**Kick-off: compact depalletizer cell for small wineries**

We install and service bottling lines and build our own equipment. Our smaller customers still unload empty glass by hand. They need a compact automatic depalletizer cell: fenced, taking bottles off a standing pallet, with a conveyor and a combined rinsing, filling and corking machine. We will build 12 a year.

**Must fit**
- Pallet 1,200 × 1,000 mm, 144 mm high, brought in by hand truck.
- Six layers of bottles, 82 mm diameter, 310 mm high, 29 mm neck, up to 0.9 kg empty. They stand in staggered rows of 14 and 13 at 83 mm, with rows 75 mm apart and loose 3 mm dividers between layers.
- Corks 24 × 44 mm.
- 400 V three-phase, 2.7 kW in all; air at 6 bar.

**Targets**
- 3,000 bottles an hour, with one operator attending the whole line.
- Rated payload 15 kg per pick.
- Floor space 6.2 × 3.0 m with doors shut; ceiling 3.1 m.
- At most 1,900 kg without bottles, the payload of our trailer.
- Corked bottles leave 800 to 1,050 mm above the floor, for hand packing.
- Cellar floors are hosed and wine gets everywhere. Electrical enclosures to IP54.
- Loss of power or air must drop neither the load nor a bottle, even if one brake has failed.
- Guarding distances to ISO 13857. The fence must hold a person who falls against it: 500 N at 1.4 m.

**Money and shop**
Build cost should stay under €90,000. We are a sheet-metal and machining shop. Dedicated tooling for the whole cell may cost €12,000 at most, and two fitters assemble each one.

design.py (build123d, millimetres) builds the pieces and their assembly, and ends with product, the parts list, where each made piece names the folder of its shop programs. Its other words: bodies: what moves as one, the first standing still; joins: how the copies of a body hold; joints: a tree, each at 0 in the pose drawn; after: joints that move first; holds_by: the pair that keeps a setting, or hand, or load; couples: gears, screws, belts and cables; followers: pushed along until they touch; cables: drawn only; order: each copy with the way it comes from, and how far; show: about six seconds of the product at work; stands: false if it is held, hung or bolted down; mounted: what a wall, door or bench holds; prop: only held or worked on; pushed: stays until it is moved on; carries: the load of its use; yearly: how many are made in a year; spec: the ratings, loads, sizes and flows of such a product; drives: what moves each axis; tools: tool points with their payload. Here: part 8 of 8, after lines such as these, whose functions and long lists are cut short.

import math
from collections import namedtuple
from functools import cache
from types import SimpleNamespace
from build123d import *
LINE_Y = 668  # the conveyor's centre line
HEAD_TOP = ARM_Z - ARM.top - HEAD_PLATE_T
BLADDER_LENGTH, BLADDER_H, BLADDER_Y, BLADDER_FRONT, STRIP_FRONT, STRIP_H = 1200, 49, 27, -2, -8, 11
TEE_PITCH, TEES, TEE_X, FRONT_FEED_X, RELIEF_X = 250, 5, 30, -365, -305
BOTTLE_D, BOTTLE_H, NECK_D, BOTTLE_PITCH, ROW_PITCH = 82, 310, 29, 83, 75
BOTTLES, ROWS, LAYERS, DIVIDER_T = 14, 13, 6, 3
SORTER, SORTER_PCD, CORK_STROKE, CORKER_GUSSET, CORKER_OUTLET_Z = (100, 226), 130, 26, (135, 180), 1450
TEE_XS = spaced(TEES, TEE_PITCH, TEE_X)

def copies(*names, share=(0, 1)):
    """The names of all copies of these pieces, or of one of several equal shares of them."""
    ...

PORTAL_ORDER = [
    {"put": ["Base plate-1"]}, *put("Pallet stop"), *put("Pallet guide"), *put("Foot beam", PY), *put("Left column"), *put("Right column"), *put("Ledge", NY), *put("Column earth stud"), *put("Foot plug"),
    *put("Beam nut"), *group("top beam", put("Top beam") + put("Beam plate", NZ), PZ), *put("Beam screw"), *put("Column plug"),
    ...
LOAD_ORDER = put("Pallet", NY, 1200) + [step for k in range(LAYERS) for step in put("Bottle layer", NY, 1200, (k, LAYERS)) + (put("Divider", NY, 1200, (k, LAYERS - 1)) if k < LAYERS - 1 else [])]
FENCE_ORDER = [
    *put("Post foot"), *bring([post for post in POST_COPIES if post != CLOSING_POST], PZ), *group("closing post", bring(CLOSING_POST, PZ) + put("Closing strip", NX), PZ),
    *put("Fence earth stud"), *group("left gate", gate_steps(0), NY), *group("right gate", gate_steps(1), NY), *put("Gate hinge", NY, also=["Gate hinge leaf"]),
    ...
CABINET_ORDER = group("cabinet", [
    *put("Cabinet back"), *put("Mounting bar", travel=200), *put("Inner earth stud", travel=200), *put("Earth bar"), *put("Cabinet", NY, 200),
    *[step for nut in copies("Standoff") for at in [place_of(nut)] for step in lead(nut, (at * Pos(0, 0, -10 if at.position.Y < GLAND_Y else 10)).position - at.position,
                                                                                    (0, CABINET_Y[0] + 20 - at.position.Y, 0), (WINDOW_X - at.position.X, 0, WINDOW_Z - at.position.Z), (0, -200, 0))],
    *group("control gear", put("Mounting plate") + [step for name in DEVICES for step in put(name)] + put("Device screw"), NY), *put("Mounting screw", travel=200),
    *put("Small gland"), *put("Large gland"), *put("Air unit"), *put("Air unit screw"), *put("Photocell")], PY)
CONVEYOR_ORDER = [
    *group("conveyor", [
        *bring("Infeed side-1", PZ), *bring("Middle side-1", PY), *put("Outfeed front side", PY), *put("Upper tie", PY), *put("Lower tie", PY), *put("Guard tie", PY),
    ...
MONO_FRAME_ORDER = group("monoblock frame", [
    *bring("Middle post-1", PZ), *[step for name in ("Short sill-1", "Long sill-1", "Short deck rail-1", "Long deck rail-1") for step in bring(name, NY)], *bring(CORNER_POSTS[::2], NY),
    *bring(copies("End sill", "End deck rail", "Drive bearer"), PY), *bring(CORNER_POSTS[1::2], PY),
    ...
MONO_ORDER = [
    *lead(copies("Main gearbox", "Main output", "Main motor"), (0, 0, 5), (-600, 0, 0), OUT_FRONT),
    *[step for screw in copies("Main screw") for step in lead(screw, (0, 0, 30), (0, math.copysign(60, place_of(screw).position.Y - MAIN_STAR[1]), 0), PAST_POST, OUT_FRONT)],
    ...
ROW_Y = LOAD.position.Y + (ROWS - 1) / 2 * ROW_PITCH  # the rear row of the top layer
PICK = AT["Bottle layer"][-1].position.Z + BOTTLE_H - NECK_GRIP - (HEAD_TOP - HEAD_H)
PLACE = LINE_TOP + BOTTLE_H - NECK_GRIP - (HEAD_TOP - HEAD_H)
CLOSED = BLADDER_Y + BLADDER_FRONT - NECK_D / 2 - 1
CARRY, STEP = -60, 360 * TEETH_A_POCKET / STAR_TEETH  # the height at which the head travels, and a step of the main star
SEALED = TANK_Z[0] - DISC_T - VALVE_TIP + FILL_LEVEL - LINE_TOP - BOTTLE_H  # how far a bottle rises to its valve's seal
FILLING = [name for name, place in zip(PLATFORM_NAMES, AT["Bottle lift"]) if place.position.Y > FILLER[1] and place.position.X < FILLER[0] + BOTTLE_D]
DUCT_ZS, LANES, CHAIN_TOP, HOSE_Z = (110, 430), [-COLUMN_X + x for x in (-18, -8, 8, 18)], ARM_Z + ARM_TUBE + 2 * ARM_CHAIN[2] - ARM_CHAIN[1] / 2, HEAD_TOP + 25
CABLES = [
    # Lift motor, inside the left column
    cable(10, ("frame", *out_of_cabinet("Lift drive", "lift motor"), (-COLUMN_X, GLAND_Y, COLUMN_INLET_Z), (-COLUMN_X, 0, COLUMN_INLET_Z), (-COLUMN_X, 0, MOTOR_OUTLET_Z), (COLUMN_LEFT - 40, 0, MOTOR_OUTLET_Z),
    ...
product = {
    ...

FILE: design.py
    # Rails. 400 V, three phases and earth, 10 A: mains cable 5 x 2.5 mm2, main switch, terminals, breakers, line filter; then one pair of contactors for the portal, and one for conveyor and monoblock.
    #        24 V, 5 A from the power supply, short-circuit proof: controller 0.5, panel 0.6, motor brake 0.5, holding brake 1, guard lock 0.3, valve 0.1, contactor coils 0.8, sensors 0.3 A.
    #        Air, 6 bar at the G1/4 inlet, set down to 1 bar for the bladders; the bistable valve and a check valve keep the grip if current or air fails.
    #        The monoblock takes air, rinsing water and wine by hoses from the rear; the regulator in its deck sets the air down to 2.2 bar.
    # Lift motor, 2.2 A and 7 A peak: lift drive, 9 A peak, with the braking resistor; its hybrid cable, 4 x 1 mm2, also takes the brake's output and the encoder. Holding brake: the safety relay's brake output.
    # Traverse motor, 1.1 A and 3.5 A peak: traverse drive, 4 A peak; its hybrid cable, 4 x 0.75 mm2 and the encoder, runs in the lift chain.
    # Conveyor motor, 0.8 A: the inverter; screened cable 4 x 1 mm2. Each motor is earthed through its own cable.
    # Main motor with its encoder, 1.9 A, corker motor, 1.1 A, sorter, 24 V 0.9 A, and queue sensor: the inverters, the supply and the PLC in the switch box.
    # Grip valve and guard lock: controller outputs. Pressure switch, four limit switches, light barrier: controller inputs; a row is set down only on a lane that is seen empty.
    # The cables of the panel and the guard lock end on the terminal strip, which is wired to both the controller and the safety relay.
    # Safety relay, two channels throughout. The guard lock stops the portal alone, so that the line runs on while a divider is taken off. The four stop buttons (panel, gates, switch box, outfeed)
    # and the monoblock's four guard switches stop everything. The drives ramp down; then their torque is taken off, the brakes fall in and the contactors open.
    "cables": [
        *CABLES,
    ],
    "mounted": [
        "Base plate-1",
        *copies("Post foot", "Bolt socket"),
        "Cabinet back-1",
        *copies("Levelling foot"),  # the monoblock stands on these by its weight, and is steady at 20 degrees
    ],

    "order": PORTAL_ORDER + CABINET_ORDER + MONO_FRAME_ORDER + CONVEYOR_ORDER + MONO_ORDER + LOAD_ORDER + FENCE_ORDER,
    "tools": [{"on": "Head channel-1", "at": [0, LINE_Y, HEAD_TOP - 30], "payload_kg": 15}],
    # A row of 13 or 14 takes 13 s at most, where 3000 bottles an hour allow 16. The dividers are taken off by hand, with the gates unlocked.
    "show": [
        {"move": {"traverse": ROW_Y - LINE_Y - (ROWS - 1) * ROW_PITCH, "lift": CARRY, **dict.fromkeys(FILLING, SEALED)}, "seconds": 2},
        {"move": {"lift": PICK, "main star": STEP, "sorter": 90}, "seconds": 0.9}, {"move": {"rear grip": CLOSED, "front grip": CLOSED, "corking": CORK_STROKE}, "seconds": 0.4},
        {"move": {"lift": CARRY, "corking": 0}, "seconds": 0.9}, {"move": {"traverse": 0, "main star": 2 * STEP, "sorter": 360}, "seconds": 2},
        {"move": {"lift": PLACE, "corking": CORK_STROKE}, "seconds": 2.3}, {"move": {"rear grip": 0, "front grip": 0, "corking": 0}, "seconds": 0.4},
        {"move": {"lift": PLACE + BOTTLE_H, "conveyor": 330}, "seconds": 1}],
    "stands": False,
    "carries": [{"on": ["Head channel-1"], "newtons": 150}],
    "spec": {"grams": 1710000,  # an estimate: portal 360, fence 190, conveyor and cabinet 160, monoblock 1000 kg
             "volts": 400, "watts": 2700, "ip": 54,
             "flows": [{"of": "air", "bar": 1, "bore": 2.5, "in": [x - 22, LINE_Y + y, HOSE_Z], "out": [x + 50, LINE_Y + y + math.copysign(3, y), HEAD_TOP - 30]}
                       for x, y in ((TEE_XS[-1], BLADDER_Y), (FRONT_FEED_X, -BLADDER_Y))]},
}
